# Six-axis robot arm, 10 kg class

## Who needs it
Workshops that load machine tools, move parts and arc weld. They run the cells themselves and pay for every repair and lost shift.

## What it must do
- Carry 10 kg, with its centre of mass up to 80 mm ahead of the tool flange and 80 mm off the flange's axis.
- Reach 1,640 mm from the vertical axis to the wrist centre.
- Turn at 140°/s or more on the first three axes and 250°/s or more on the last three.
- Cover ±145° about the floor axis, ±110° of tool tilt and ±300° of tool turn.
- Return to a taught point within ±0.1 mm.
- Hold its pose and keep its position count when power fails.
- Survive a full-speed run into the end of travel on the first three axes, with only cheap parts to renew.

## What it must fit
- Four M16 floor anchors; foot and sockets within 600 x 500 mm.
- Tools to ISO 9409-1-31.5-4-M5.
- Our control cabinet: six three-phase 220 V servo outputs, 24 V and 5 V; 3 kW in all.
- A 6 mm air line and four 24 V, 2 A signal cores, carried as far as the elbow.

## Limits
- Mass: 185 kg at most.
- Body IP54, wrist IP67, 0 to 45 °C.
- Any motor can be changed on site without separating a joint.

## Business
- 400 a year.
- Middle price: cost matters, but less than downtime.

## Design

## What 10 kg at 1,640 mm asks of each axis

I number the axes J1 (floor) to J6 (flange). The links are 195 mm from J1 to J2, 680 mm of upper arm, and a forearm of 745 mm set 175 mm above J3. Reach is 195 + 680 + √(745² + 175²) = 1,640 mm.

The load's centre lies up to √(190² + 80²) = 206 mm from the wrist centre, as the flange is 110 mm ahead of it. At full stretch the load puts 10 × 9.81 × 1.651 = 162 N m on J2. The links add about 387 N m, from estimated masses of 19 kg (upper arm), 19 kg (elbow), 12 kg (forearm) and 3 kg (wrist).

| Axis | Torque to hold | Rated / peak | Motor at axis speed |
|---|---|---|---|
| J1 | none, vertical | 460 / 1,380 N m | 3,430 rpm at 170°/s |
| J2 | 549 N m | 600 / 1,500 N m | 3,230 rpm at 160°/s |
| J3 | 187 N m | 245 / 612 N m | 3,780 rpm at 180°/s |
| J4 | 22 N m | 39 / 98 N m | 4,125 rpm at 330°/s |
| J5 | 22 N m | 34 / 74 N m | 4,800 rpm at 360°/s |
| J6 | 8 N m | 16 / 34 N m | 5,000 rpm at 600°/s |

The motors may run at 5,000 rpm. J2 has the least torque in hand, 9%.

## Where the motors go

| Choice | Taken | Alternative | Why it loses |
|---|---|---|---|
| J3 drive | at the elbow | on the turret, with a parallel link | Takes 7.4 kg off the elbow, only 49 N m of J2's 549, and adds a rod and its bearings |
| J1 motor | on the axis, cables looped round it | beside a hollow reducer | A 22 mm cable bundle and a 130 mm motor need a 76 mm offset, bridged by another gear pair with its own bearings and seal |
| Upper arm | held on one side | fork with a second bearing | Two more seats to align, for a moment that the reducer's bearings carry in normal work |
| J5 and J6 motors | in the forearm, with belts | behind the elbow, with nested shafts | Saves about 12 N m at J3, but adds two long shafts with their bearings, and a bevel pair for J5 |
| Reducers | cycloidal and strain wave | planetary | Three arcminutes of lost motion is 1.4 mm at full reach |

The J1 choice costs a drum about 400 mm across, in which the cable loop follows J1 over its ±165°.

## Three heavy joints on reducer bearings

J1 and J2 use the same 121:1 cycloidal unit, whose bearings carry 2,000 N m of tilt. A hard case at J1 in normal work is J2 lifting at its peak with the arm level: 1,500 N m + an estimated 1,300 N of weight and acceleration × 0.195 m = about 1,750 N m. With the arm raised, or J1 turning too, it comes closer to the rating. That worst case has still to be worked out; if it passes 2,000 N m, J2's peak must be cut in its drive. Sixteen M6 screws of class 12.9 hold the case by friction: 16 × 13 kN × 0.15 × 0.086 m = 2,680 N m, against 1,500.

The upper arm is a closed box with 8 mm walls, 112 x 67 mm at its waist. J2's full peak would stress it to about 21 MPa (1,500 N m / 73 cm³), so stiffness decides. Closed, it resists twist about 65 times better than the same wall slit open. Its core therefore has to rest in, and leave through, both hubs. Steel rings spread the output screws' load over the aluminium.

## A hollow forearm and a sealed wrist

J4 turns in a hollow strain-wave unit, driven by a 66:44 spur pair. A ball bearing 60 mm ahead of the unit's own rollers takes most of the forearm's tilting load. The wrist cables pass through a guard tube of 22 mm bore.

J5's 80:1 unit fills the near cheek of the fork, so both belts run on the far side. One drives J5 by a shaft through the wrist centre. The other drives a hollow shaft round it, then mitre gears and J6's 50:1 unit. Shims set the gear mesh. Lip seals shut the pivot, and the gear case has no vent, for IP67.

## Running into the end of travel

At full reach the arm and the geared rotor have about 102 kg m² about J1 (estimated), so a crash at 170°/s brings ½ × 102 × 2.97² = 450 J. Polyurethane buffers take it, at an estimated 36 kN. The turret's cast lug, 30 mm wide and 17 high, then sees 36 kN × 15 mm / 2,550 mm³ = 212 MPa. That is too near the strength of grey iron, so the turret is ductile iron. On the aluminium base, the stop post's four M10 screws hold about 4 × 27 kN × 0.15 = 16 kN by friction. Two 10 mm dowels, 15 mm deep, take the other 20 kN at 67 MPa; 8 mm ones, 10 mm deep, would press on the casting with 125 MPa, too near its yield. J2 and J3 have buffers on dowelled steel stops.

## Making 400 a year

| Pieces | Material | Process | What it asks of the shape |
|---|---|---|---|
| Base | aluminium A356 | sand cast, milled | 1 to 2° draft, 3 mm stock |
| Turret | ductile iron | sand cast, milled | the same |
| Upper arm, elbow housing, forearm tube, fork, wrist housing, cast covers | aluminium A356 | sand cast, machined | core openings, bosses at threads |
| Bearing sleeve, collar, pulleys | aluminium 6061-T6 | turned | round, few set-ups |
| Trunnion, tool flange | steel C45 | turned | the same |
| Wrist shafts, spur gears | 42CrMo4 | turned; gears hobbed | cutter run-out |
| Stops | steel C45; strikers 42CrMo4 | milled; strikers sawn | open pockets |
| Panels, brackets, motor plates | steel S235 | laser cut, some bent | bend radius of one thickness |
| Two elbow caps | ABS | injection moulded | 3 mm wall |
| Gaskets; drum liners | NBR; PET | laser cut; liners rolled warm | flat blanks |

At this volume a sand pattern pays for the links, while tooling for sheet and turned parts would not. The caps are the exception. Their deep domes with screw wells need a mould, and few pieces share its cost.

Motors with brakes and encoders, reducers, mitre gears, belts, bearings, seals, connectors and labels are bought.

## Cables that turn with the arm

The harness enters at the rear and rolls in a 570 mm loop round the drum's pedestal, on PET sheet. It leaves through the turret, bows across J2 and J3 in a closed sleeve, and enters the elbow. The air line and signal cores end there, at a side plate. A separate wrist harness plugs in under the rear cap and spreads J4's twist over 500 mm. Clamps hold the cables on both sides of each joint that they cross.

## Building and repairing it

The turret takes its reducer upside down, and the base is let down onto it. Then come upper arm, elbow, J4 and forearm. The wrist is built on the bench and set between the cheeks. Belts, harnesses, covers and labels follow, and each axis is zeroed at its notches or pin.

Every motor comes out from outside: J1 upward, J2 and J3 sideways, J4 to the rear, J5 and J6 under the belt cover. The brake leaves with the motor, so the arm must be propped first. A failed motor can leave it in any pose, so the manual, and a label at each motor from J2 to J5, call for the tool to come off and the arm to hang from a hoist or rest on a stand. The labels are glued to the turret beside J2's motor, to both elbow caps and to the belt cover. Two cells keep the position counts, and either can be changed while the other holds them.

## Check against the brief

Two changes due before release are not in the model yet: crush tubes in place of the polyurethane buffers on J1 and J2, and a wider, hollowed lobe over the zeroing pin's hole in the belt cover.

- **Payload:** not shown yet. J2 is at 549 of 600 N m, too close on estimated link masses: the links must be weighed and the sum redone. A load test is still due.
- **Reach:** met, 1,640 mm.
- **Speeds:** met; the slowest are 160 and 330°/s. With J5 also at full speed, J6 can drop from 600 to 593°/s, as its motor must follow J5.
- **Travel:** met; ±165°, ±130° and ±360°. The crush tubes will leave J1 about ±148°, against the ±145° asked. That can't be counted on while the crash energy is an estimate; the tubes' stroke and crushed length must be settled first.
- **Repeatability:** to be tested.
- **Power failure:** met; J2's brake holds 12 × 121 = 1,450 N m against 549, and the two cells keep the counts.
- **End-of-travel crash:** missed at full speed and reach, by these estimates. A J1 crash brakes the arm with up to 36 kN × 0.22 m = 7.9 kN m, largely through J2's bearings. A J2 crash tilts J1's bearings with up to 32 kN × 0.111 m = 3.6 kN m. Both exceed the 2,000 N m rating, so a reducer, which is not a cheap part, may have to be renewed. Before release, thin aluminium crush tubes that give way at 1,500 N m, J2's peak in normal work, must replace the polyurethane on both axes: J1 then needs 450 J / 1,500 N m = 0.3 rad, or 17°, out of its 20° of spare travel, and J2, with an estimated 420 J, about as much, some 4° more than now. This counts on the drives tripping at contact, which a crash test must show. Still to be worked out are the tubes' diameter and wall, by crushing trials, and J2's clearances in its further travel. J1 also needs a longer stop post, for 0.3 × 220 mm = 66 mm of stroke, as its buffers are only 56 mm long. At the end of J3's buffer stroke the arm clears the cable fitting by an estimated 5 mm. J3's crash, an estimated 15 kN × 0.08 m = 1.2 kN m, has yet to be followed through J2's gears and J1's bearings.
- **Anchors and footprint:** met; 523 x 438 mm.
- **Tool flange:** met; four M5 threads and a 5 mm dowel hole on a 31.5 mm circle, with a 40 mm spigot and a 20 mm recess.
- **Cabinet and 3 kW:** to be tested. Motors of 5.3 kW are installed, so the work cycle must keep the average down. J1 to J3 at rated torque and full speed would alone give 460 × 2.97 + 600 × 2.79 + 245 × 3.14 = 3,800 W, so the controller must cap their sum. The wiring's current paths need checking too.
- **Air and signals:** met, with a 6 mm hose and four 2 A cores, to the elbow only; the user leads them on to the tool.
- **Mass:** met. The links add up to about 162 kg, 23 kg under. With an iron base they would come to 199 kg, 8% over, so the base is cast in aluminium: that saves 60 kg (estimated) × (1 − 2.7 / 7.2) = 38 kg, against the 14 kg needed. Its walls are no thicker than iron ones would be, and give about 1.5 times as much under load. How thick they must be for stiffness has still to be worked out; half as thick again all over, they would add 11 kg, for 173 kg in all.
- **IP54, IP67 and temperature:** to be tested. Several covers rely on sealant, which must be renewed after service.
- **Motor change:** met; all six come out from outside, and every reducer stays bolted in.
- **Price:** not costed; quotes for 400 a year must be had before release.

One inner lobe of the belt cover may hold a small casting void. It carries no load, but it presses the gasket over the hole of J5's zeroing pin, where a pore could let water in. This stays open: the lobe must be widened and hollowed from outside, as those at the screws are. Until then I reject any cover whose milled face shows pores.

design.py (build123d, millimetres) builds the pieces and their assembly, and ends with product, the parts list, where each made piece names the folder of its shop programs. Its other words: bodies: what moves as one, the first standing still; joins: how the copies of a body hold; joints: a tree, each at 0 in the pose drawn; couples: gears, screws, belts and cables; order: each copy with the way it comes from, and how far; show: about six seconds of the product at work; stands: false if it is held, hung or bolted down; mounted: what a wall, door or bench holds; yearly: how many are made in a year; spec: the ratings, loads, sizes and flows of such a product; drives: what moves each axis; tools: tool points with their payload; harnesses: wires and cables with their ends, holds and runs, cut to length; tolerances: datums, sizes and fits that matter, by piece. Part 1 of 5:

FILE: design.py
"""Six-axis industrial robot arm: 10 kg payload, 1,640 mm reach, 185 kg at most.

The base has X forward and Z up. Every link above it has X forward (along the link), Y up and Z along the
shoulder axis toward the upper arm's side, called the far side. Round pieces lie along their own Z.
A casting is drawn as it leaves the sand, with its stock; make_<piece>() then machines it.
"""

from functools import cache
from math import acos, atan2, cos, degrees, hypot, pi, radians, sin, sqrt, tan
from typing import NamedTuple

from build123d import *


# ---------------------------------------------------------------- holes and units

PITCH = {3: 0.5, 4: 0.7, 5: 0.8, 6: 1, 8: 1.25, 10: 1.5, 12: 1.75}
CLEARANCE = {3: 3.4, 4: 4.5, 5: 5.5, 6: 6.6, 8: 9, 10: 11}
CAP_HEAD = {3: (5.5, 2.5), 4: (7, 3), 5: (8.5, 4), 6: (10, 5), 8: (13, 6), 10: (16, 8)}  # ISO 4762: head, key
NUTS = {5: (8, 4.7, 0), 14: (17, 4, 1), 16: (19, 3, 1)}  # across flats, height, fine pitch: ISO 4032, then the lock nuts of panel parts
WAYS = {"+X": (1, 0, 0), "-X": (-1, 0, 0), "+Y": (0, 1, 0), "-Y": (0, -1, 0), "+Z": (0, 0, 1), "-Z": (0, 0, -1)}
STOCK = 3  # on machined faces of castings
DRAFT, POCKET_DRAFT = 1, 2
LEAD_IN = 0.5
PILOT_PLAY = 0.04  # off the diameter of a spigot
BEARING_PRESS, BEARING_PLAY, KEY_PRESS = 0.03, 0.02, 0.02
K5, M7 = 0.01, 0.01  # on a ground journal or a dowel; off the seat of an outer ring that turns
F7 = 0.07  # on the upper arm's large seat, which the long-bed machine circles
STOP_THREAD, DOWEL, BIG_DOWEL, EARTH_BOSS = 16, (8, 20), (10, 30), 7
DOWEL_SLIP = 0.05  # a stop slips over the two dowels that are pressed into its link
ZERO_NOTCH = (6, 3)  # width, depth: an axis is at zero when a gauge blade enters the notches of both its links
CENTRE = [(0, 0)]


class Holes(NamedTuple):
    """Like holes in the face that looks along way at level; at holds their two other coordinates."""
    kind: str  # drill, ream, tap, sink (flat floor) or seat (H7, with a lead-in)
    way: str
    level: float
    at: list
    d: float
    depth: float
    through: bool = False
    fine: float = 0

    @property
    def pitch(self):
        return self.fine or PITCH[self.d]

    @property
    def floor(self):
        return self.level - self.depth * sum(WAYS[self.way])

    @property
    def flipped(self):
        return self._replace(way={"+": "-", "-": "+"}[self.way[0]] + self.way[1], level=self.floor)

    @property
    def drilled(self):
        return self.depth + (0 if self.through else 2 * self.pitch if self.kind == "tap" else self.kind == "ream")

    @property
    def drill_d(self):
        return round(self.d - (self.pitch if self.kind == "tap" else 0.2 * (self.kind == "ream")), 2)


class Key(NamedTuple):
    """Feather key to DIN 6885."""
    width: float
    height: float
    length: float
    depth: float  # in the shaft

    @property
    def proud(self):
        return self.height - self.depth


class Motor(NamedTuple):
    """AC servo motor: flange face on z = 0, shaft toward +z, then frame, brake and encoder toward -z."""
    size: float
    flange: float
    pilot: tuple
    pcd: float
    screw: int
    shaft: tuple
    key: Key
    lengths: tuple
    rotor: float
    end_screw: int = 0


class Cycloid(NamedTuple):
    """Two-stage cycloidal reducer: the case seats on z = 0, the output face looks toward +z."""
    flange: tuple
    pilot: tuple
    output: tuple
    case_bolts: tuple
    output_bolts: tuple
    motor_gap: float  # from the motor's flange to the seat
    gear: tuple  # input gear: hub, pinion, end
    seal: tuple


class Bracket(NamedTuple):
    """Sheet angle: the foot lies on z = 0 toward +y, the leg stands behind y = 0."""
    thickness: float
    foot: tuple  # x from, x to, length
    leg: tuple  # x from, x to, height
    holes: list
    clip: tuple  # x, z of the clip's screw in the leg


class Buffer(NamedTuple):
    """Solid polyurethane on a stud; it is renewed after a crash."""
    d: float
    length: float
    stud: int


class Stop(NamedTuple):
    """A ring sector about its joint's axis, standing on z = 0 toward +x. Its dowels take the blow."""
    radii: tuple  # inner, of the screws, outer
    half: float  # angle to the faces that meet
    height: float
    grip: float
    screws: tuple  # their bearings
    dowels: list  # radius, bearing
    bearing: float  # on its link
    buffer: Buffer = None  # each end is cut back by its length
    dowel: tuple = DOWEL


class Liner(NamedTuple):
    """Glide sheet on a cone of the base. Points are (radius, z); the room lies left of the way from start to end."""
    start: tuple
    end: tuple
    margins: tuple  # left bare at start and end
    bearings: tuple
    notch: float = 0  # cut from its edge at the pedestal's ribs: from start, or if negative from end


def polar(radius, angle, centre=(0, 0)):
    return centre[0] + radius * cos(radians(angle)), centre[1] + radius * sin(radians(angle))


def ring(pcd, count, start=0.0, centre=(0, 0)):
    return [polar(pcd / 2, start + 360 * k / count, centre) for k in range(count)]


def corners(u, v, centre=(0, 0)):
    return [(centre[0] + a * u, centre[1] + b * v) for a, b in ((1, 1), (-1, 1), (-1, -1), (1, -1))]


def passing(taps, way, level, grip, at=None):
    """The clearance holes for the screws that go into taps."""
    return Holes("drill", way, level, at or taps.at, CLEARANCE[taps.d], grip, True)


def motor_taps(motor, way, level, centre, depth):
    return Holes("tap", way, level, ring(motor.pcd, 4, 45, centre), motor.screw, depth)


def motor_bores(motor, unit, way, level, centre):
    """Motor pilot, lip seal seat and the input gear's way through the wall."""
    pilot = Holes("seat", way, level, [centre], motor.pilot[0], motor.pilot[1] + 1)
    seal = Holes("seat", way, pilot.floor, [centre], unit.seal[1], unit.seal[2] + 3)
    return pilot, seal, Holes("sink", way, seal.floor, [centre], unit.seal[0] + 6, 14, True)


def case_taps(unit, way, level, centre, depth):
    return Holes("tap", way, level, ring(*unit.case_bolts[:2], 0, centre), unit.case_bolts[2], depth)


def output_taps(unit):
    return Holes("tap", "+Z", unit.output[1], ring(*unit.output_bolts[:2]), unit.output_bolts[2], 18)


def dowel_holes(way, level, at, play=0, size=DOWEL):
    return Holes("ream", way, level, at, size[0] + play, size[1] / 2 + 1)


def output_dowel(unit, way="+Z", level=None, centre=(0, 0)):
    """It clocks the link, and stands between two output screws."""
    pcd, count, _ = unit.output_bolts
    return dowel_holes(way, level or unit.output[1], [polar(pcd / 2, 180 / count, centre)])


def stop_taps(stop, way, level, centre):
    return Holes("tap", way, level, [polar(stop.radii[1], stop.bearing + turn, centre) for turn in stop.screws], 8, STOP_THREAD + 2)


def stop_dowels(stop, way, level, centre):
    return dowel_holes(way, level, [polar(r, stop.bearing + turn, centre) for r, turn in stop.dowels], size=stop.dowel)


def earth_point(way, level, at):
    """Spot face on a cast boss, and the thread of its earth stud."""
    return Holes("sink", way, level + STOCK * sum(WAYS[way]), [at], 2 * EARTH_BOSS + 2, STOCK), Holes("tap", way, level, [at], 4, 7)


def grease_port(way, level, at, wall):
    """Spot face, M10x1 thread for a sealing plug, and the passage behind it."""
    spot = Holes("sink", way, level + 8 * sum(WAYS[way]), [at], 16, 8)
    return spot, Holes("drill", way, level, [at], 9, wall, True), Holes("tap", way, level, [at], 10, 10, fine=1)


# ---------------------------------------------------------------- axes

SHOULDER_AT = (195, 504)  # J2 ahead of J1, and above the floor
ARM_LENGTH = 680
ELBOW_OFFSET = 175
FOREARM_LENGTH = 745
WRIST_LENGTH = 110
POSE = {"J1": -62, "J2": 28.5, "J3": 3, "J4": 0, "J5": 28, "J6": 0}
RANGE = {"J1": (-165, 165), "J2": (-135, 80), "J3": (-75, 163), "J4": (-180, 180), "J5": (-130, 130), "J6": (-360, 360)}

# ---------------------------------------------------------------- drives

MOTOR_130 = Motor(130, 12, (110, 6), 145, 8, (22, 55), Key(6, 6, 32, 3.5), (150, 45, 45), 56, 6)
MOTOR_80 = Motor(80, 8, (70, 3), 90, 5, (19, 35), Key(6, 6, 20, 3.5), (98, 32, 24), 40, 5)
MOTOR_60 = Motor(60, 6, (50, 3), 70, 4, (14, 30), Key(5, 5, 20, 3), (78, 30, 22), 30)
MOTOR_60_SHORT = MOTOR_60._replace(lengths=(55, 30, 22))
KEY_PLAY = 0.2  # DIN 6885: over the key
ENCODER_CAP, ENCODER_BLOCK = 88, (72, 36, 34)  # 130 frame: cap; its connector block's reach, width, height
POWER_SOCKET, SIGNAL_SOCKET, SOCKET_HEIGHT = 23, 17, 13  # M23 and M17 motor sockets
POWER_PLUG, SIGNAL_PLUG = (55, 58), (40, 40)  # angled plugs: rise, reach
J1_POWER_AT, J2_POWER_AT = 28, 128  # behind the flange
J1_PLUG_TURNS = (75, 90)  # the power plug sits low and leans back, clear of the upper arm at the end of the J2 buffer's stroke
BIG_CYCLOID = Cycloid((183, 25), (160, 20), (140, 49.5), (172, 16, 6), (110, 12, 10), 77, (35, 24, 114), (35, 52, 7))
SMALL_CYCLOID = Cycloid((133, 22), (113, 18), (94, 44), (123, 16, 5), (68, 9, 8), 46, (30, 20, 80), (30, 47, 7))
BIG_GRIP, SMALL_GRIP = 19.5, 16  # under the output screws
CLAMP_RING = (4, 2.2)  # steel between their heads and the casting: thickness, width in screw diameters
OUTPUT_PILOT = 5
CORD, THIN_CORD = 2, 1.5  # O-rings
GROOVES = {CORD: (2.7, 1.6), THIN_CORD: (2.1, 1.2)}  # width, depth
GROOVE = GROOVES[CORD]

# J4: hollow strain wave unit, size 25, and its spur pair
J4_FLANGE, J4_PILOT, J4_OUTPUT, J4_INPUT, J4_BORE = (115, 9), (90, 8), (76, 21), (42, 33.5), 29
J4_BOLTS, J4_DOWEL_AT = (102, 12, 9), 24
J4_OUTPUT_TAPS = Holes("tap", "+Z", J4_OUTPUT[1], ring(57, 12), 4, 10)
J4_INPUT_TAPS = Holes("tap", "-Z", -J4_INPUT[1], ring(35.5, 6), 3, 5.6, True)
MODULE, WHEEL_TEETH, PINION_TEETH, BACKLASH = 1, 66, 44, 0.08
WHEEL_FACE, WHEEL_PILOT, PINION_FACE, PINION_HUB = 11, 2.5, 13, (28, 13)

# J5: strain wave unit, size 20; J6: size 17 with an input shaft
J5_FLANGE, J5_PILOT, J5_OUTPUT = (90, 17), (54, 6), (70, 29)
J5_OUTPUT_TAPS = Holes("tap", "+Z", J5_OUTPUT[1], ring(62, 16), 3, 7.5)
J6_FLANGE, J6_PILOT, J6_RING, J6_OUTPUT, J6_SHAFT = (78, 24), (48, 6), (62, 37), (54, 37.5), 10
J6_GRIP = 17
J6_OUTPUT_TAPS = Holes("tap", "+Z", J6_OUTPUT[1], ring(47.5, 8, 22.5), 3, 6.5)
BEVEL_MODULE, BEVEL_TEETH, BEVEL_FACE, BEVEL_HUB, BEVEL_ENDS = 1.5, 28, 8, 32, (16.5, 32)  # ends: from the apex
BEVEL_KEY_AT, BEVEL_SCREW_AT = 25, 26.5
SMALL_KEY, LOW_KEY = Key(3, 3, 10, 1.8), Key(6, 4, 12, 2.5)  # the hollow 20 mm shaft takes the low form, DIN 6885-3
SHIM = 0.5  # behind each mitre gear; picked from 0.3 to 0.7 at assembly to set the mesh
DRIVING_SHIM, DRIVEN_SHIM, BEVEL_SHOULDER = (20.1, 23, SHIM), (10.1, 16, SHIM), BEVEL_ENDS[1] + SHIM

# Wrist belts, HTD 5M
BELT_PITCH, BELT_WIDTH, PULLEY_TEETH = 5, 9, 24
J5_BELT, J6_BELT = 670, 475
PULLEY_PITCH_R = PULLEY_TEETH * BELT_PITCH / (2 * pi)
PULLEY_R, PULLEY_FACE, PULLEY_FLANGE, PULLEY_HUB = 37.05 / 2, 10.5, (42, 1.5), (28, 9)
PULLEY_GROOVE = (2.16, 1.56, 7, 0.48)  # HTD 5M to JB/T 7512.2: depth, root radius, flare of each flank, tip radius
J5_SPAN, J6_SPAN = [(length - PULLEY_TEETH * BELT_PITCH) / 2 for length in (J5_BELT, J6_BELT)]
J5_BELT_Z, J6_BELT_Z = 80, 67

# ---------------------------------------------------------------- base

FOOT_FRONT, FOOT_REAR, FOOT_TOP = 214, -176, 20
FOOT_HALF = 219
PAD, PAD_HEIGHT = 127, 4
DRUM_FOOT_R, DRUM_TOP_R, DRUM_TOP, DRUM_WALL, DRUM_COVE = 207, 202, 272, 7, 22
FLOOR_ROOT, FLOOR_EDGE = 29, 19  # the floor carries the tilting moment from the pedestal, and falls to the drain
V_RING, RIM_BORE_R, RIM_TOP = (360, 6.5, 8), 175, 274  # seat, section, fitted width; it wipes the turret's underside
V_RING_GROOVE, J1_ZERO = 11, 225  # the zeroing notch also drains the groove
J1_MOTOR_SEAT = 384
J1_SEAT = J1_MOTOR_SEAT - BIG_CYCLOID.motor_gap
PEDESTAL_TOP = J1_SEAT - BIG_CYCLOID.output[1] + OUTPUT_PILOT
PEDESTAL_FOOT_R, PEDESTAL_TOP_R, PEDESTAL_WALL = 90, 80, 10
ROOM_FILLET, ROOM_COVE, DRUM_NECK = 6, (26, 18), RIM_TOP - 28  # the harness is too thick to reach into the fillets
ROOM = [(PEDESTAL_TOP_R, PEDESTAL_TOP + STOCK), (PEDESTAL_FOOT_R, FLOOR_ROOT), (DRUM_FOOT_R - DRUM_WALL - ROOM_COVE[0], FLOOR_EDGE),
        (DRUM_FOOT_R - DRUM_WALL - 0.5, FLOOR_EDGE + ROOM_COVE[1]), (DRUM_TOP_R - DRUM_WALL, DRUM_NECK)]
# The J1 loop glides on smooth sheet, bonded to the painted casting with elastic transfer adhesive; the sheets end where it never lies
LINER, LINER_BOND, LINER_NOTCH = 1, 0.15, 134  # thickness, bond line, bearing behind which the ribs stand
PEDESTAL_LINER = Liner(*ROOM[:2], (6, 6), (-175, 175), -80)
FLOOR_LINER = Liner(*ROOM[1:3], (6, 2.5), (-160, 160), 28)
COVE_LINER = Liner(*ROOM[2:4], (2.5, 3.5), (-150, 150))
WALL_LINER = Liner(*ROOM[3:], (3.5, 7), COVE_LINER.bearings)
BOX_REAR, BOX_HALF, BOX_TOP, BOX_WALL = -276, 97, 240, 12  # connector box
PANEL, PANEL_WINDOW, PANEL_LEVELS, PANEL_SCREWS = (184, 108, 4), (150, 92), (68, 178), (84, 40)
ANCHORS = Holes("drill", "-Z", 0, corners(165, 190, (19, 0)), 18, FOOT_TOP, True)  # M16 anchors
ANCHOR_SPOTS = Holes("sink", "+Z", FOOT_TOP + 1, ANCHORS.at, 32, 3)
FOOT_DOWELS = Holes("ream", "-Z", 0, [(190, 140), (190, -140)], 10, FOOT_TOP, True)
CLOSING_RECESS = Holes("sink", "-Z", PAD_HEIGHT - 1, CENTRE, 192, 4)
CLOSING_TAPS = Holes("tap", "-Z", CLOSING_RECESS.floor, ring(174, 4), 4, 9.5)
BASE_OUTPUT_SEAT = Holes("seat", "+Z", PEDESTAL_TOP, CENTRE, BIG_CYCLOID.output[0], OUTPUT_PILOT)
BASE_OUTPUT_HOLES = passing(output_taps(BIG_CYCLOID), "+Z", BASE_OUTPUT_SEAT.floor, BIG_GRIP)
BASE_SCREW_FACE = Holes("sink", "-Z", BASE_OUTPUT_HOLES.floor - STOCK, CENTRE, 134, STOCK)  # under the clamp ring and the grease fitting
BASE_DOWEL = dowel_holes("+Z", BASE_OUTPUT_SEAT.floor, [(x, -y) for x, y in output_dowel(BIG_CYCLOID).at])
BASE_GREASE_TAP = Holes("tap", "+Z", BASE_OUTPUT_SEAT.floor, CENTRE, 10, BIG_GRIP, True, 1)  # J1 is filled from below
GREASE_HOSE_HOLE = Holes("drill", "-X", -PEDESTAL_FOOT_R, [(0, 100)], 10, PEDESTAL_WALL + 6, True)
# Two ribs on the pedestal face the lower window, through which their screws are driven
BASE_CLIP_TAP, BASE_EARTH_TAP, PEDESTAL_RIB = Holes("tap", "-X", -104, [(50, 66)], 5, 10), Holes("tap", "-X", -104, [(-50, 66)], 4, 7), 10
DRAIN_TAP = Holes("tap", "-Z", PAD_HEIGHT, [(-225, 60)], 10, FLOOR_EDGE - PAD_HEIGHT, True, 1)
PANEL_TAPS = [Holes("tap", "-X", BOX_REAR, corners(*PANEL_SCREWS, (0, z)), 4, 8.5) for z in PANEL_LEVELS]
# A crash at full speed, reach and load, with the geared rotor and the arm's fall; the polyurethane has 60 MPa under a blow:
#   J1  450 J, 36 kN, 24 mm of stroke, from 166 to 172.5 degrees
#   J2  420 J, 32 kN, 26 mm, from 81 to 94.5 and from -137 to -150.5 degrees
#   J3  100 J, 15 kN, 13 mm, 9.5 degrees
J2_BUFFER, J3_BUFFER, BUFFER_LEVEL = Buffer(36, 50, 8), Buffer(25, 25, 6), 23
# The J1 stop works both ways: the lug pushes one striker along two rods, and both buffers bear on the post through the other
J1_BUFFER, J1_PRELOAD = (13.5, 32, 56), 1  # elastomer spring stock to ISO 10069-1: bore, outside, free length
STRIKER, STRIKER_WEDGE = (32, 74, 11), 8  # width, height, mean thickness; its face lies flat on the lug at the end of the stroke
POST_FOOT, POST_AT, POST_SEAT, POST_HALF, POST_TOP, POST_BACK = (56, 160, 10), -236, 250, 61, 72, -12
STOP_ROD, ROD_X, ROD_PITCH, LUG_WAY = (12, 120), 12, 42, (23, 3)  # the lug's way: height, room beyond its tip
POST_HOLES = Holes("drill", "+Z", POST_FOOT[2], corners(15, 70), CLEARANCE[10], POST_FOOT[2], True)
POST_DOWELS = dowel_holes("-Z", 0, [(-8, 51), (-8, -51)], DOWEL_SLIP, BIG_DOWEL)
POST_TAPS = Holes("tap", "+Z", POST_SEAT, [(POST_AT + x, y) for x, y in POST_HOLES.at], 10, 17.5)
POST_SEAT_DOWELS = dowel_holes("+Z", POST_SEAT, [(POST_AT + x, y) for x, y in POST_DOWELS.at], size=BIG_DOWEL)
SITE_EARTH_TAP = Holes("tap", "+Z", POST_SEAT, [(POST_AT, POST_FOOT[1] / 2 + 6)], 4, 7)  # for the cell's bonding conductor
SOCKET_AT, SOCKET_CUTOUT, SOCKET_SCREWS = (-50, 8), (35, 65), (16, 41.5)  # heavy-duty housings, size 10B
SOCKET_TAPS = Holes("tap", "+Z", PANEL[2], [p for x in SOCKET_AT for p in corners(*SOCKET_SCREWS, (x, 0))], 4, PANEL[2], True)
AIR_INLET = Holes("tap", "+Z", PANEL[2], [(56, 28)], 14, PANEL[2], True, 1)  # M14x1 bulkhead union
GREASE_INLET = AIR_INLET._replace(at=[(56, 0)])
EARTH_TAP = Holes("tap", "+Z", PANEL[2], [(56, -28)], 4, PANEL[2], True)
EARTH_BAR, EARTH_BAR_AT, EARTH_WAYS = (12, 72, 16), (-21, 0), (14, 5)  # behind the plate, between the sockets; ways, pitch
EARTH_BAR_TAPS = Holes("tap", "+Z", PANEL[2], ring(80, 2, 90, EARTH_BAR_AT), 4, PANEL[2], True)
BOARD, BOARD_CORNER, BOARD_HOLES, STANDOFF = (130, 76, 1.6), 3, [(x, y) for x in (-60, 0, 60) for y in (-33, 33)], 15
CELL_HOLDERS = [(-56, 18), (4, 18)]  # the plus pins of two AA holders
HOLDER_HOLES = Holes("drill", "-Z", 0, [(x + u, y + v) for x, y in CELL_HOLDERS for u, v in ((2.8, 6), (49.2, -6))], 2.6, BOARD[2], True)
SHEET, GASKET = 2, 1  # round covers; rubber
GASKET_SET = 0.85 * GASKET

# ---------------------------------------------------------------- turret

DISC_R, DISC_UNDER, DISC_CROWN, DECK = 204, 275, 300, 294
LUG_REACH, LUG_WIDTH, LUG_HEIGHT, LUG_LEVEL = 230, 30, 17, DISC_UNDER + 14
SADDLE_R, SADDLE_WELL_R, SADDLE_FLOOR, SADDLE_FAR_TOP, WELL_TOP = 103, 91, 352, 364, 530
SADDLE_SWEEP = [(84, 512), (18, 393), (-110, 347)]
RING_R, RING_WALL, RING_NEAR, RING_FLOOR = 114, 10, -110, -30
LEG_FRONT, LEG_KNEE, LEG_REAR = 166, (170, 334), 88
MOTOR_PAD, MOTOR_PAD_CORNER = 136, 32
J2_MOTOR_SEAT = -62
J2_SEAT = J2_MOTOR_SEAT + BIG_CYCLOID.motor_gap
LEG_POCKET = [(106, 420, 6), (106, 318, 10), (152, 318, 8), (160, 346, 20), (196, 380, 6), (150, 394, 60)]
LEG_CABLE_HOLE = Holes("sink", "+Z", J2_SEAT, [(138, 356)], 42, J2_SEAT + 1, True)
DECK_SLOT, DECK_SLOT_R, DECK_SLOT_AT = (46, 132), 138, 196  # the harness rises here: size, radius, bearing
TURRET_COVE = 10
J1_MOTOR_TAPS = motor_taps(MOTOR_130, "+Y", J1_MOTOR_SEAT, (0, 0), 15)
J1_MOTOR_BORES = motor_bores(MOTOR_130, BIG_CYCLOID, "+Y", J1_MOTOR_SEAT, (0, 0))
J1_CASE_BORES = (Holes("sink", "-Y", DISC_UNDER, CENTRE, BIG_CYCLOID.flange[0] + 3, J1_SEAT - DISC_UNDER),
                 Holes("seat", "-Y", J1_SEAT, CENTRE, BIG_CYCLOID.pilot[0], BIG_CYCLOID.pilot[1] + 2))
J1_CASE_TAPS = case_taps(BIG_CYCLOID, "-Y", J1_SEAT, (0, 0), 12)
J1_GREASE = grease_port("+Z", SADDLE_R - 2, (0, 342), 56)
J2_MOTOR_TAPS = motor_taps(MOTOR_130, "-Z", J2_MOTOR_SEAT, SHOULDER_AT, 15)
J2_MOTOR_BORES = motor_bores(MOTOR_130, BIG_CYCLOID, "-Z", J2_MOTOR_SEAT, SHOULDER_AT)
J2_CASE_BORE = J1_CASE_BORES[1]._replace(way="+Z", level=J2_SEAT, at=[SHOULDER_AT])
J2_CASE_TAPS = case_taps(BIG_CYCLOID, "+Z", J2_SEAT, SHOULDER_AT, 12)
J2_GREASE = grease_port("+Y", SHOULDER_AT[1] + RING_R - 3, (SHOULDER_AT[0], -16), 66)
J2_STOP = Stop((93, 104, 137), 51, 41, 24, (-9, 0, 9), [(108, -17), (108, 17)], 242, J2_BUFFER, BIG_DOWEL)
J2_STOP_PAD, J2_STOP_PAD_R = (34, 86), 112  # it widens the reducer face under the stop
J2_STOP_TAPS, J2_STOP_DOWELS = [holes(J2_STOP, "+Z", J2_SEAT, SHOULDER_AT) for holes in (stop_taps, stop_dowels)]
DECK_SPOTS = Holes("sink", "+Y", DISC_CROWN + 1, [(64, -137), (-64, -137), (-4, -150)], 22, DISC_CROWN + 1 - DECK)
TRANSPORT_TAPS = Holes("tap", "-Y", DISC_UNDER, DECK_SPOTS.at[:2], 8, DECK - DISC_UNDER, True)  # for the lifting bracket; screws shut them
DECK_PLUG_TAP = Holes("tap", "-Y", DISC_UNDER, DECK_SPOTS.at[2:], 12, DECK - DISC_UNDER, True, 1.5)
HUMP_INNER_R, HUMP_OUTER_R, HUMP_HEIGHT, HUMP_WALL = 106, 195, 51, 4
HUMP_FOOT, HUMP_SLOPE, HUMP_MOUTH = [(-44, -94), (-124, -146)], 36, 108  # near edge, its lean; bearing of the open end
HUMP_EAR, HUMP_EAR_HEIGHT = 18, 8
HUMP_TAPS = Holes("tap", "+Y", DECK, [polar(120, 101), polar(176, 103)], 5, DECK - DISC_UNDER, True)
DECK_END = 34  # bearing at which the machined deck ends
DECK_CLIP_AT, LEAD_CLIP_AT = 158, 46
DECK_CLIP_TAPS = Holes("tap", "+Y", DECK, [polar(128, DECK_CLIP_AT), polar(136, LEAD_CLIP_AT)], 5, 10)
TURRET_EARTH_TAP = Holes("tap", "+Y", DECK, [polar(180, 134)], 4, 7)  # under the cover
# A rubber block shuts the cover's mouth round the harness's branches: its bearing, thickness and oversize; their radius, height and size
ENTRY_AT, ENTRY_THICKNESS, ENTRY_SQUEEZE = 122, 12, 1.4
ENTRY_HOLES = {"arm entry": (166, 22, 17), "J2 entry": (130, 13, 14), "J1 entry": (144, 34, 10), "J1 encoder entry": (128, 33, 5)}

# ---------------------------------------------------------------- upper arm

# At even steps from J2 to J3: front edge, rear edge, near face, far face
ARM_ROWS = [(-99, 99, 66, 140), (-95, 78, 67, 140.5), (-90, 60, 76, 144), (-84, 49, 85, 152), (-78, 42, 87, 154), (-74, 39, 87, 154),
            (-72, 40, 87, 154), (-71, 44, 87, 152), (-71, 53, 87, 145), (-73, 65, 87, 140.5), (-74, 74, 87, 140)]
ARM_PARTING, ARM_WALL, ARM_EDGE = 102, 8, 12
LOWER_HUB, UPPER_HUB = (102, 142), (77, 142)  # radius, far face
HUB_WALL, HUB_FACING = 15, 140
CORE_WAYS = ((64, 100, 130), (56, 112, 130))  # the beam is a closed box; its core leaves through the hubs' walls: width, from, to
CLIP_SEAT = 158  # the harness runs in its sleeve just above this level, across both hubs and along the far face
ARM_CLIP_AT, ARM_CLIP_TURN, ARM_CLIP_PAD = (310, -21), -40, 29  # two clips on a round pad slant the harness, so that both loops bow one way only
ARM_CLIP_TAPS = Holes("tap", "+Z", CLIP_SEAT, ring(28, 2, ARM_CLIP_TURN, polar(11, ARM_CLIP_TURN - 90, ARM_CLIP_AT))[::-1], 5, 9.5)
ARM_EARTH_TAP = Holes("tap", "+Z", CLIP_SEAT, [polar(23, ARM_CLIP_TURN - 90, ARM_CLIP_AT)], 4, 7)
ARM_CLIP_SPOTS = Holes("sink", "+Z", CLIP_SEAT + STOCK, [ARM_CLIP_AT], 2 * ARM_CLIP_PAD + 2, STOCK)
# Blind threads in the near face, each over a pad inside: a row for the user's hose clamps, and a pair beside the stop dog
ARM_USER_AT = (208, -4)
ARM_USER_TAPS = (Holes("tap", "-Z", 84.5, ring(60, 2, 90, ARM_USER_AT) + ring(36, 2, 90, ARM_USER_AT) + corners(4.5, 6, ARM_USER_AT), 4, 8),
                 Holes("tap", "-Z", 68.5, [polar(110, -29), polar(110, -23)], 4, 8))
J2_ZERO, J3_ZERO = 240, 90  # bearings of the notches in the hubs
LOWER_SEAT = Holes("seat", "-Z", J2_SEAT + BIG_CYCLOID.output[1] - OUTPUT_PILOT, CENTRE, BIG_CYCLOID.output[0] + F7, OUTPUT_PILOT)
UPPER_SEAT = Holes("seat", "-Z", SMALL_CYCLOID.motor_gap + SMALL_CYCLOID.output[1] - OUTPUT_PILOT, [(ARM_LENGTH, 0)], SMALL_CYCLOID.output[0], OUTPUT_PILOT)
LOWER_HOLES = passing(output_taps(BIG_CYCLOID), "-Z", LOWER_SEAT.floor, BIG_GRIP)
UPPER_HOLES = passing(output_taps(SMALL_CYCLOID), "-Z", UPPER_SEAT.floor, SMALL_GRIP, ring(*SMALL_CYCLOID.output_bolts[:2], 0, (ARM_LENGTH, 0)))
HUB_FLOORS = [Holes("sink", "+Z", holes.floor + STOCK, seat.at, round(seat.d) - 4, STOCK) for holes, seat in ((LOWER_HOLES, LOWER_SEAT), (UPPER_HOLES, UPPER_SEAT))]
HUB_DRAINS = [Holes("tap", "+Z", floor.floor, floor.at, 10, grip, True, 1) for floor, grip in zip(HUB_FLOORS, (BIG_GRIP, SMALL_GRIP))]
HUB_TAPS = [Holes("tap", "+Z", far, ring(2 * r - HUB_WALL - 1, 4, 45, seat.at[0]), 4, 9.5) for (r, far), seat in ((LOWER_HUB, LOWER_SEAT), (UPPER_HUB, UPPER_SEAT))]
HUB_DOWELS = [output_dowel(unit, "-Z", seat.floor, seat.at[0]) for unit, seat in ((BIG_CYCLOID, LOWER_SEAT), (SMALL_CYCLOID, UPPER_SEAT))]
J2_DOG = Stop((93, 109, 125), 20, 40, 24, (-10, 10), [(100, 0), (118, 0)], 0)
J3_DOG = Stop((68, 88, 101), 15, 28, 14, (-8.5, 8.5), [(76, 0), (93, 0)], 169)
DOGS = ((J2_DOG, LOWER_SEAT), (J3_DOG, UPPER_SEAT))
DOG_TAPS = [stop_taps(dog, "-Z", seat.level, seat.at[0]) for dog, seat in DOGS]
DOG_DOWELS = [stop_dowels(dog, "-Z", seat.level, seat.at[0]) for dog, seat in DOGS]

# ---------------------------------------------------------------- elbow

J3_SEAT = SMALL_CYCLOID.motor_gap
BARREL_R, BARREL_NECK_R, BARREL_STEP, BARREL_NEAR, BARREL_ROOM_R = 88, 77, -24, -68, 61
BODY_R, BODY_LOW, BODY_REAR, BODY_CHIN, BODY_FRONT, BODY_WALL = 66, 140, -71, 133, 138, 7
WEB = [(-40, 20), (84, -22), (122, 84), (122, 130), (-40, 130)]
WEB_HALF, WEB_POCKET_FLOOR = 43, -12
WEB_POCKET = [(38, 70, 3), (64, 48, 40), (79, 8, 3), (104, 80, 5)]
NECK, NECK_NEAR = [(-60, 30), (44, 30), (36, 128), (-52, 128)], -57
SIDE_AT, SIDE_PLATE, SIDE_PAD, SIDE_WINDOW, SIDE_SCREWS = (31, 163), (86, 88, 3), 68, 60, (36, 37)
SIDE_TAPS = Holes("tap", "-Z", -SIDE_PAD, corners(*SIDE_SCREWS, SIDE_AT), 4, 8.5)
USER_SOCKET_TAP = Holes("tap", "+Z", SIDE_PLATE[2], [(16, 16)], 16, SIDE_PLATE[2], True, 1)
USER_AIR_TAP = USER_SOCKET_TAP._replace(at=[(-15, -14)], d=AIR_INLET.d)
TOP_RIBS, TOP_RIB, TOP_RIB_LEVEL = (100, -20), (19, 84), 246
TOP_TAPS = Holes("tap", "+Y", TOP_RIB_LEVEL, [(x, z) for x in TOP_RIBS for z in (32, -32)], 6, 9)  # for the user's valves
J4_AXIS = (ELBOW_OFFSET, 0)
J4_MOTOR_AXIS = (ELBOW_OFFSET - MODULE * (WHEEL_TEETH + PINION_TEETH) / 2, 0)
J4_SEAT, J4_MOTOR_SEAT, GEAR_ROOM = 110, 48, (61, 83)
J4_SEAL, GUARD_SEAL = (85, 110, 12), (27, 40, 7)
J3_MOTOR_SPOT = Holes("sink", "-Z", -STOCK, CENTRE, 110, STOCK)
J3_MOTOR_TAPS = motor_taps(MOTOR_80, "-Z", 0, (0, 0), 14)
J3_MOTOR_BORES = motor_bores(MOTOR_80, SMALL_CYCLOID, "-Z", 0, (0, 0))
J3_CASE_BORE = Holes("seat", "+Z", J3_SEAT, CENTRE, SMALL_CYCLOID.pilot[0], SMALL_CYCLOID.pilot[1] + 2)
J3_CASE_TAPS = case_taps(SMALL_CYCLOID, "+Z", J3_SEAT, (0, 0), 14.5)
J3_GREASE = Holes("tap", "-Z", 0, [(0, -47.5)], 10, J3_CASE_BORE.floor, True, 1)
J3_STOP = Stop((68, 77.5, 96), 44, 36, 24, (-6, 6), [(77.5, -18), (77.5, 18)], 35, J3_BUFFER)  # met 2 degrees past the range
J3_STOP_TAPS, J3_STOP_DOWELS = [holes(J3_STOP, "+Z", J3_SEAT, (0, 0)) for holes in (stop_taps, stop_dowels)]
ELBOW_EARTH_TAP = Holes("tap", "-X", BODY_REAR, [(172, 53)], 4, 7)  # under the rear cap
ELBOW_CAP_TAPS = Holes("tap", "-Z", BARREL_NEAR, ring(136, 3, 60), 4, 8.5)
ELBOW_CAP, CAP_WALL, CAP_WELL = (72.5, 66, 102, 19), 3, 10  # radius at the rim and at the crown, height, edge
REAR_CAP = (61, 42)  # height, edge
REAR_CAP_TAPS = Holes("tap", "-X", BODY_REAR, corners(37.5, 55, ((ELBOW_OFFSET + BODY_LOW) / 2, 0)), 4, 8.5)
J4_BORES = (Holes("seat", "+X", BODY_FRONT, [J4_AXIS], J4_FLANGE[0] + 2, BODY_FRONT - J4_SEAT),
            Holes("seat", "+X", J4_SEAT, [J4_AXIS], J4_PILOT[0], 29))
J4_TAPS = Holes("tap", "+X", J4_SEAT, ring(*J4_BOLTS, J4_AXIS), 4, 12.5)
J4_DOWEL = Holes("ream", "+X", J4_SEAT, [polar(J4_BOLTS[0] / 2, J4_DOWEL_AT, J4_AXIS)], 4, 9)
J4_GREASE = grease_port("-Z", 3 - BODY_R, (95, 183), 21)
J4_MOTOR_BORES = (Holes("seat", "-X", J4_MOTOR_SEAT, [J4_MOTOR_AXIS], MOTOR_60.pilot[0], GEAR_ROOM[0] - J4_MOTOR_SEAT, True),
                  Holes("seat", "+X", GEAR_ROOM[0], [J4_AXIS], GUARD_SEAL[1], GUARD_SEAL[2] + 0.5),
                  Holes("sink", "+X", GEAR_ROOM[0], [J4_AXIS], 30, GEAR_ROOM[0] - J4_MOTOR_SEAT, True))
J4_MOTOR_TAPS = motor_taps(MOTOR_60, "-X", J4_MOTOR_SEAT, J4_MOTOR_AXIS, 8)

# ---------------------------------------------------------------- forearm

COLLAR_AT, TUBE_AT, TUBE_END = J4_SEAT + J4_OUTPUT[1], 202, 368  # from the elbow
COLLAR_FLANGE, COLLAR_RECESS, COLLAR_BORE, COLLAR_FLOOR, COLLAR_PILOT = (117, 13), 88, 70, 12, 3
COLLAR_TAPS = Holes("tap", "+Z", TUBE_AT - COLLAR_AT, ring(107, 12, 15), 5, COLLAR_FLANGE[1], True)
# The sleeve stands still. Its ball bearing, 60 mm ahead of the reducer's crossed rollers, takes most of the forearm's tilting moment
SLEEVE_D, SLEEVE_AT, SLEEVE_FLOOR, SLEEVE_GAP = 122, J4_SEAT + J4_FLANGE[1], 10, 1
ROLL_BEARING, ROLL_BEARING_AT, J4_SEAL_AT = (85, 110, 13), 173, 169  # 6817
SLEEVE_O_RING, SLEEVE_PLAY, J4_ZERO = J4_BORES[0].d - GROOVE[1], 0.16, 90
TUBE_D, TUBE_BORE, TUBE_FLANGE, TUBE_SPIGOT, TUBE_FLOOR, TUBE_PASSAGE, TUBE_PLAY = 90, 78, 10, 5, 12, 40, PILOT_PLAY
GUARD_BORE, GUARD_HEAD, GUARD_LENGTH, LAND_PLAY = 22, (29.5, 2), 103, 0.06
WEAR_SLEEVE, WEAR_SLEEVE_AT = (84.9, 0.28, 17), 153  # the collar seal runs on it: bore, wall, width
COLLAR_O_RINGS = (44, 68)  # inside and outside of its screws
FORK_R, FORK_SPAN, FORK_NEAR, FORK_FAR, FORK_WALL, FORK_WEB = 66.5, 333, -58, 55, 6, 8
FORK_NEAR_R = FORK_R - 2
FORK_GAP, FORK_THROAT, FORK_ROOM = 85, -126, (-359, -133)
COVER_HEIGHT, COVER_EDGE, COVER_WALL, COVER_SEAM, SEAM_GAP, COVER_CROWN = 20, 16, 4, -65, 0.5, (46, 4.5, 2.5)  # crown: radius, ridge, its slope
BELT_COVER_HEIGHT = 42
FORK_TUBE_SEAT = Holes("seat", "-X", -FORK_SPAN - FORK_R - 1, CENTRE, TUBE_D, TUBE_END - FOREARM_LENGTH + FORK_SPAN + FORK_R + 1)
FORK_PASSAGE = Holes("sink", "-X", FORK_TUBE_SEAT.floor, CENTRE, TUBE_PASSAGE, 23, True)
FORK_BOLTS = (62, 8, 22.5)
FORK_TUBE_TAPS = Holes("tap", "-X", FORK_TUBE_SEAT.floor, ring(*FORK_BOLTS), 6, 22, True)
FORK_DOWEL = Holes("ream", "-X", FORK_TUBE_SEAT.floor, [(0, 31)], 5, 10)
CHEEK_SEAT = Holes("seat", "-Z", FORK_NEAR, CENTRE, 96, -FORK_NEAR - FORK_GAP / 2, True)
CHEEK_TAPS = Holes("tap", "-Z", FORK_NEAR, ring(105, 8), 4, 9.5)
CHEEK_SPIGOT, CHEEK_PLAY, CHEEK_GRIP, CHEEK_OUTPUT_GRIP = 3, PILOT_PLAY, 12, 5.8
SUPPORT_BEARING, SHAFT_BEARING, PILOT_BEARING, END_BEARING = (60, 78, 10), (20, 32, 7), (10, 22, 6), (8, 16, 5)  # 6812, 6804, 6900, 688
FORK_ZERO = Holes("ream", "+Z", FORK_FAR, [(56, 0)], 4, FORK_FAR - FORK_GAP / 2, True)  # a pin through it and into the wrist zeroes J5
# A lip seal behind the support bearing shuts the room of the belts and wrist motors, for IP67. It sits in a boss under the belt cover
PIVOT_SEAL, PIVOT_BOSS_R, PIVOT_BOSS = (60, 75, 8), 43, 61
# The support bearing's seat opens toward the cheek plate's, so that both are bored from one side
FORK_BEARING_BORES = (Holes("seat", "-Z", FORK_GAP / 2, CENTRE, SUPPORT_BEARING[1] - BEARING_PRESS, SUPPORT_BEARING[2]),
                      Holes("seat", "+Z", PIVOT_BOSS, CENTRE, PIVOT_SEAL[1], PIVOT_BOSS - FORK_GAP / 2, True))
MOTOR_WINDOW, SOCKET_NOTCH = (70, 64), (33, 45)
MOTOR_PLATE, MOTOR_PLATE_SCREWS, MOTOR_PLATE_SLIDE = (66, 96, 4), (22, 41), 5
MOTOR_PLATE_TAPS = Holes("tap", "+Z", FORK_FAR, [p for span in (J5_SPAN, J6_SPAN) for p in corners(*MOTOR_PLATE_SCREWS, (-span, 0))], 4, FORK_WEB, True)
BELT_COVER_TAPS = Holes("tap", "+Z", FORK_FAR, [(x, side * y) for x, y in ((43, 37), (-85, 57), (-226, 57), (-376, 37)) for side in (1, -1)], 4, 7.5)
BELT_COVER_GRIP = 9
SIDE_COVER_WELLS = Holes("sink", "+Z", FORK_FAR, corners(92, 54, (-236, 0)), 10, 101)  # its screws go in from the belt side
SIDE_COVER_TAPS = Holes("tap", "-Z", 0, SIDE_COVER_WELLS.at, 5, 9.5)
FORK_CLIP_TAP, FORK_CLIP_TURN = Holes("tap", "-Z", 22, [(-331, 7)], 5, 10), 55
FORK_CLIP_SPOT = Holes("sink", "-Z", FORK_CLIP_TAP.level - STOCK, [polar(-5, -FORK_CLIP_TURN, FORK_CLIP_TAP.at[0])], 30, STOCK)
FORK_EARTH = earth_point("-Z", 42, (-226, -18))

# ---------------------------------------------------------------- wrist

WRIST_R, WRIST_HALF, WRIST_NOSE, WRIST_ROOM = 49, 40, 62, (36, 22)
WRIST_J5_SEAT = Holes("seat", "-Z", -WRIST_HALF, CENTRE, J5_PILOT[0], 22, True)
WRIST_J5_TAPS = Holes("tap", "-Z", -WRIST_HALF, ring(83, 12), 3, 9)
WRIST_BOSS_R, WRIST_BOSS = 32, WRIST_HALF + 1.5  # it carries the trunnion, and keeps the support bearing in by its inner ring
WRIST_TRUNNION_SEAT = Holes("seat", "+Z", WRIST_BOSS, CENTRE, 46, 23, True)
WRIST_TRUNNION_TAPS = Holes("tap", "+Z", WRIST_BOSS, ring(53, 6, 30), 3, 9.5)
WRIST_J6_SEAT = Holes("seat", "+X", WRIST_NOSE, CENTRE, J6_PILOT[0], 46, True)
WRIST_J6_TAPS = Holes("tap", "+X", WRIST_NOSE, ring(69, 8, 22.5), 3, 9)
WRIST_ZERO = FORK_ZERO._replace(level=WRIST_HALF, depth=8, through=False)
WRIST_GREASE = [grease_port(way, side * (WRIST_R - 2.5), (0, 0), 12) for way, side in (("+Y", 1), ("-Y", -1))]  # fill and drain, fluid grease
J5_O_RING, J6_O_RING, CHEEK_O_RING = 66, 56, 54.5  # mean diameters
TRUNNION_O_RING, TRUNNION_O_RING_Z = WRIST_TRUNNION_SEAT.d - GROOVE[1], 35.5
CROSS_SEAL, CROSS_SEAL_Z = (20, 28, 4), 49
TRUNNION_END, TRUNNION_BORE = 58, CROSS_SEAL[1]
CROSS_BORE, CROSS_RECESS, CROSS_BOSS = 13, 8.5, (14, 1)  # hollow J6 pulley shaft
# The gear case has no vent, for IP67; its sprung lips hold 0.3 bar, twice what warming gives
DRIVE_SEAL, DRIVE_SEAL_GAP = (12, 18, 4), 0.25  # between the two shafts, behind the pilot bearing
DRIVE_SHAFT_D, DRIVE_SHAFT_SHOULDER, CIRCLIP_Z, CIRCLIP_GROOVE = 12, -36, -60, (9.6, 1.1)  # J5 drive shaft, DIN 471 groove
END_BEARING_Z = -WRIST_HALF - J5_OUTPUT[1]
DRIVE_SHAFT_NEAR = END_BEARING_Z - END_BEARING[2]
# ISO 9409-1-31.5-4-M5
FLANGE_D, FLANGE_SPIGOT, FLANGE_PILOT, FLANGE_GRIP = 57, (40, 4.5), (20, 2.5), 2.8
FLANGE_TOP = WRIST_LENGTH - WRIST_NOSE - J6_OUTPUT[1]
FLANGE_RECESS = (20, 6)
J6_ZERO = {"bearing": 90, "depth": 2}
TOOL_TAPS = Holes("tap", "+Z", FLANGE_TOP, ring(31.5, 4, 45), 5, FLANGE_TOP, True)
TOOL_DOWEL = Holes("ream", "+Z", FLANGE_TOP, ring(31.5, 1), 5, FLANGE_TOP, True)
FLANGE_SINKS = Holes("sink", "+Z", FLANGE_TOP - FLANGE_SPIGOT[1], J6_OUTPUT_TAPS.at, 6, FLANGE_TOP - FLANGE_SPIGOT[1] - FLANGE_GRIP)

# ---------------------------------------------------------------- harness brackets

TRUNK_CLIP, ARM_CLIP, LEAD_CLIP, WRIST_CLIP = 22, 17, 14, 11
CLIP_WALL, CLIP_REACH, CLIP_TAB, CLIP_WIDTH = 2.8, 8, 2, 12
# The loop bracket is clipped to the harness above the deck, let down through the slot, and screwed to the deck beside it
LOOP_BRACKET = Bracket(3, (-17, 17, 21), (-17, 17, 66), [Holes("drill", "+Z", 3, [(-10, 14), (10, 14)], 5.5, 3, True)], (-6, 32))
LOOP_BRACKET_PLACE = Rot(0, -DECK_SLOT_AT, 0) * Plane((DECK_SLOT_R + DECK_SLOT[0] / 2 - 3, DECK + 3, 37), (0, 0, -1), (0, -1, 0)).location
LOOP_BRACKET_TAPS = Holes("tap", "+Y", DECK, [tuple((LOOP_BRACKET_PLACE * Pos(p)).position)[::2] for p in LOOP_BRACKET.holes[0].at], 5, 10)
SHOULDER_BRACKET_X = 45

SHOULDER_BRACKET = Bracket(4, (-24, 24, 30), (-24, 24, 44), [Holes("drill", "+Z", 4, [(-14, 18), (14, 18)], 5.5, 4, True)], (12, 30))
SHOULDER_BRACKET_Z = CLIP_SEAT - SHOULDER_BRACKET.thickness
SHOULDER_BRACKET_TAPS = Holes("tap", "+Y", DECK, [(SHOULDER_BRACKET_X + x, SHOULDER_BRACKET_Z - y) for x, y in SHOULDER_BRACKET.holes[0].at], 5, 10)
ELBOW_BRACKET_PLACE = Pos(0, 123, SIDE_PAD)
ELBOW_BRACKET = Bracket(4, (47, 95, 37), (55, 95, 98), [Holes("drill", "+Z", 4, corners(7, 7, (61, 23)), 5.5, 4, True)], (75, 85))
ELBOW_BRACKET_TAPS = Holes("tap", "+Z", SIDE_PAD, [tuple((ELBOW_BRACKET_PLACE * Pos(p)).position)[:2] for p in ELBOW_BRACKET.holes[0].at], 5, 10)
# The harness's plugs pass this thread one after another; its conduit fitting seals on the milled pad round it
ELBOW_ENTRY = Holes("tap", "+Z", SIDE_PAD, [(50, 184)], 32, 12, True, 1.5)  # ahead of the upper arm at the end of the J3 buffer's stroke
ELBOW_FUNNEL = [(0, 33), (3, 33, 3), (18, 54, 3), (18, 58), (0, 58)]  # under it, in the motor room's front wall: radius, level
ROLL_BRACKET_Y = 186
ROLL_BRACKET = Bracket(3, (-20, 20, 43), (-20, 20, 24), [Holes("drill", "+Z", 3, [(-9, 36), (9, 36)], 4.5, 3, True)], (13, 14))
ROLL_BRACKET_TAPS = Holes("tap", "-X", BODY_REAR, [(ROLL_BRACKET_Y + y, x) for x, y in ROLL_BRACKET.holes[0].at], 4, 8.5)


# ================================================================ sketches and features

def facing(way, level, u=0.0, v=0.0):
    """The plane that looks along way at level, centred on the two other coordinates."""
    origin = {"X": (level, u, v), "Y": (u, level, v), "Z": (u, v, level)}[way[1]]
    return Plane(origin, x_dir=(0, 1, 0) if way[1] == "X" else (1, 0, 0), z_dir=WAYS[way])


def outline(points):
    """A polygon; a third number rounds that corner."""
    with BuildSketch() as sketch:
        Polygon(*[p[:2] for p in points], align=None)
        for x, y, radius in (p for p in points if len(p) == 3):
            fillet(sketch.vertices().sort_by_distance((x, y, 0))[0], radius)
    return sketch.face()


def rounded(width, height, radius, centre=(0, 0)):
    return outline([(*p, radius) for p in corners(width / 2, height / 2, centre)])


def disc(radius, centre=(0, 0)):
    return Face(Wire.make_circle(radius)).moved(Pos(centre))


def oval(a, b, radius):
    """A stadium about the line from a to b."""
    with BuildSketch() as sketch:
        SlotCenterPoint((Vector(a) + Vector(b)) / 2, b, 2 * radius)
    return sketch.face()


def raised(face, start, end, taper=0.0, on=Plane.XY, mode=Mode.ADD):
    """Extrudes face from one level of the plane to another; it narrows by the draft angle taper on the way."""
    pull = on.z_dir * (1 if end > start else -1)
    with BuildPart() as prism:
        extrude(on.offset(start) * face, abs(end - start), dir=pull)
        if taper:
            draft([f for f in prism.faces() if abs(f.normal_at().dot(pull)) < 0.5], Plane(on.offset(start).origin, z_dir=pull), taper)
    add(prism.part, mode=mode)


def turned(profile, on=Plane.XY, mode=Mode.ADD):
    """Revolves a closed profile of (radius, height) about the plane's normal."""
    return revolve(on.location * Plane.XZ.location * outline(profile), Axis(on.origin, on.z_dir), mode=mode)


def barrel(radius, start, end, bore=0.0, on=Plane.XY, mode=Mode.ADD):
    return turned([(bore, start), (radius, start), (radius, end), (bore, end)], on, mode)


def drill(*patterns, frame=Pos()):
    """Cuts hole patterns. A blind thread has its tap drill below it."""
    for holes in patterns:
        r, depth = holes.d / 2, holes.depth
        wall = [(r + LEAD_IN, 0), (r, -LEAD_IN), (r, -depth)] if holes.kind == "seat" else [(r, 0), (r, -depth)]
        if holes.drilled > depth:
            wall += [(holes.drill_d / 2, -depth), (holes.drill_d / 2, -holes.drilled)]
        tool = turned([(0, 0), *wall, (0, -holes.drilled)], mode=Mode.PRIVATE)
        add([frame * facing(holes.way, holes.level, *p).location * tool for p in holes.at], mode=Mode.SUBTRACT)


def face_off(way, level, area=None, stock=12):
    """Mills away what stands beyond level: over the whole piece, or inside area."""
    if area is None:
        split(bisect_by=facing(way, level), keep=Keep.BOTTOM)
    else:
        plane = {"X": Plane.YZ.offset(level), "Y": Plane.XZ.offset(-level), "Z": Plane.XY.offset(level)}[way[1]]
        extrude(plane * area, stock, dir=WAYS[way], mode=Mode.SUBTRACT)


def roof(way, level):
    """Trims the end that looks along way to a ridge at level, with draft to both sides of the parting z = 0."""
    for side in (1, -1):
        split(bisect_by=Plane(facing(way, level).origin, z_dir=Vector(WAYS[way]) + Vector(0, 0, side * tan(radians(DRAFT)))), keep=Keep.BOTTOM)


def edges_at(part, axis, level):
    """The edges that lie wholly at one level."""
    return [e for e in part.edges() if all(abs((e @ t).dot(axis.direction) - level) < 1e-3 for t in (0, 0.3, 1))]


def keyway(bore, key, start, end):
    """DIN 6885 keyway in a hub, toward +x."""
    top = bore / 2 + key.proud + KEY_PLAY
    raised(outline(corners(top / 2, key.width / 2, (top / 2, 0))), start, end, mode=Mode.SUBTRACT)


def key_plan(key, middle=0.0, tight=KEY_PRESS):
    half = (key.length - key.width) / 2
    return oval((0, middle - half), (0, middle + half), (key.width - tight) / 2)


def keyseat(shaft, key, middle):
    """DIN 6885 keyseat in a shaft, P9, toward +x."""
    face_off("+X", shaft / 2 - key.depth, key_plan(key, middle))


def o_ring_groove(mean_d, level, way="+Z", cord=CORD):
    """In the face that looks along way."""
    width, depth = GROOVES[cord]
    barrel((mean_d + width) / 2, -depth, 0, (mean_d - width) / 2, facing(way, level), Mode.SUBTRACT)


def zero_notch(radius, bearing, centre=(0, 0), depth=ZERO_NOTCH[1]):
    """The plan of a notch in a rim."""
    half = ZERO_NOTCH[0] / 2
    return oval(polar(radius - depth + half, bearing, centre), polar(radius + 2 * half, bearing, centre), half)


# ================================================================ base

def drum_cove(foot):
    """The blend from the drum into the foot plate; it runs out at the plate's edges."""
    with BuildPart() as plate_above:
        raised(outline([(x - 2 * x / abs(x), y - 2 * y / abs(y)) for x, y in foot]), FOOT_TOP - 4, FOOT_TOP + 2 * DRUM_COVE, POCKET_DRAFT)
    with BuildPart() as cove:
        turned([(0, FOOT_TOP - 1), (DRUM_FOOT_R + DRUM_COVE + 2, FOOT_TOP - 1), (DRUM_FOOT_R + DRUM_COVE + 2, FOOT_TOP - 0.2), (DRUM_FOOT_R, FOOT_TOP, DRUM_COVE),
                (DRUM_FOOT_R - 1, FOOT_TOP + DRUM_COVE + 2), (0, FOOT_TOP + DRUM_COVE + 2)])
        add(plate_above.part, mode=Mode.INTERSECT)
    return cove.part


@cache
def base_outside():
    foot = [(FOOT_FRONT, FOOT_HALF), (FOOT_REAR, FOOT_HALF), (FOOT_REAR, -FOOT_HALF), (FOOT_FRONT, -FOOT_HALF)]
    with BuildPart() as base:
        raised(outline([(*p, 6) for p in foot]), PAD_HEIGHT, FOOT_TOP, POCKET_DRAFT)
        fillet(edges_at(base, Axis.Z, FOOT_TOP), 3)
        for x, y in foot:
            middle = (x - PAD / 2 * x / abs(x), y - PAD / 2 * y / abs(y))
            raised(rounded(PAD, PAD, 6, middle), PAD_HEIGHT, -STOCK, POCKET_DRAFT)
        drum = [(DRUM_TOP_R, DRUM_TOP - 5, 10), (DRUM_TOP_R - 6, RIM_TOP + 2), (0, RIM_TOP + 2)]
        turned([(0, PAD_HEIGHT), (DRUM_FOOT_R + 0.4, PAD_HEIGHT), *drum])
        add(drum_cove(foot))
        raised(rounded(140, 2 * BOX_HALF, 5, (BOX_REAR + 64, 0)), PAD_HEIGHT, BOX_TOP - 2, DRAFT)
        raised(rounded(POST_FOOT[0] + 36, POST_FOOT[1] + 25, 4, (POST_AT + 16, 0)), BOX_TOP - 4, POST_SEAT - 2, POCKET_DRAFT)
        raised(rounded(POST_FOOT[0] + 2, POST_FOOT[1] + 23, 4, (POST_AT, 0)), POST_SEAT - 3, POST_SEAT + STOCK, POCKET_DRAFT)
    return base.part


@cache
def pedestal_room():
    top = BASE_SCREW_FACE.level
    with BuildPart() as room:
        turned([(0, PAD_HEIGHT), (PEDESTAL_FOOT_R - PEDESTAL_WALL, PAD_HEIGHT), (PEDESTAL_TOP_R - PEDESTAL_WALL, top, 3), (0, top)])
    return room.part


@cache
def base_room():
    """The ring round the pedestal in which the harness rolls, and the connector box."""
    top, rim = RIM_TOP + 2, PEDESTAL_TOP + STOCK
    with BuildPart() as room:
        turned([(0, rim), ROOM[0], *((*p, ROOM_FILLET) for p in ROOM[1:4]), (*ROOM[4], 12), (RIM_BORE_R, top - 14, 6), (RIM_BORE_R, top), (0, top)])
        low, high = FLOOR_EDGE, PANEL_LEVELS[1] + PANEL_WINDOW[1] / 2
        raised(rounded(2 * (BOX_HALF - BOX_WALL), high - low, 8, (0, (low + high) / 2)), BOX_REAR + BOX_WALL, -160, on=Plane.YZ)
        for level in PANEL_LEVELS:
            raised(rounded(*PANEL_WINDOW, 6, (0, level)), BOX_REAR - 8, BOX_REAR + BOX_WALL, on=Plane.YZ)
        for tap in (BASE_CLIP_TAP, BASE_EARTH_TAP):
            y, z = tap.at[0]
            raised(oval((y, FLOOR_EDGE), (y, z), PEDESTAL_RIB), -60, tap.level, on=Plane.YZ, mode=Mode.SUBTRACT)
    return room.part


def post_seat():
    return rounded(POST_FOOT[0] + 20, POST_FOOT[1] + 44, 10, (POST_AT - 8, 0))


def rim_ring(width):
    """Round the V-ring's seat."""
    return disc(V_RING[0] / 2 + width).cut(disc(V_RING[0] / 2))


def drum_notch():
    return zero_notch(DRUM_TOP_R, J1_ZERO, depth=DRUM_TOP_R - V_RING[0] / 2 - V_RING[1])


V_RING_FLOOR = DISC_UNDER - V_RING[2]


def make_base():
    with BuildPart() as base:
        add(base_outside())
        add([base_room(), pedestal_room()], mode=Mode.SUBTRACT)
        face_off("-Z", 0)
        face_off("+Z", RIM_TOP)
        face_off("+Z", DRUM_TOP, rim_ring(24))
        face_off("+Z", V_RING_FLOOR, rim_ring(V_RING_GROOVE))
        face_off("+Z", V_RING_FLOOR, drum_notch())
        face_off("+Z", PEDESTAL_TOP, disc(PEDESTAL_FOOT_R))
        face_off("+Z", POST_SEAT, post_seat())
        face_off("-X", BOX_REAR)
        drill(ANCHORS, ANCHOR_SPOTS, FOOT_DOWELS, CLOSING_RECESS, CLOSING_TAPS, DRAIN_TAP, BASE_SCREW_FACE)
        drill(BASE_OUTPUT_SEAT, BASE_OUTPUT_HOLES, BASE_DOWEL, BASE_GREASE_TAP, POST_TAPS, POST_SEAT_DOWELS, SITE_EARTH_TAP)
        drill(GREASE_HOSE_HOLE, BASE_CLIP_TAP, BASE_EARTH_TAP, *PANEL_TAPS)
    return base.part
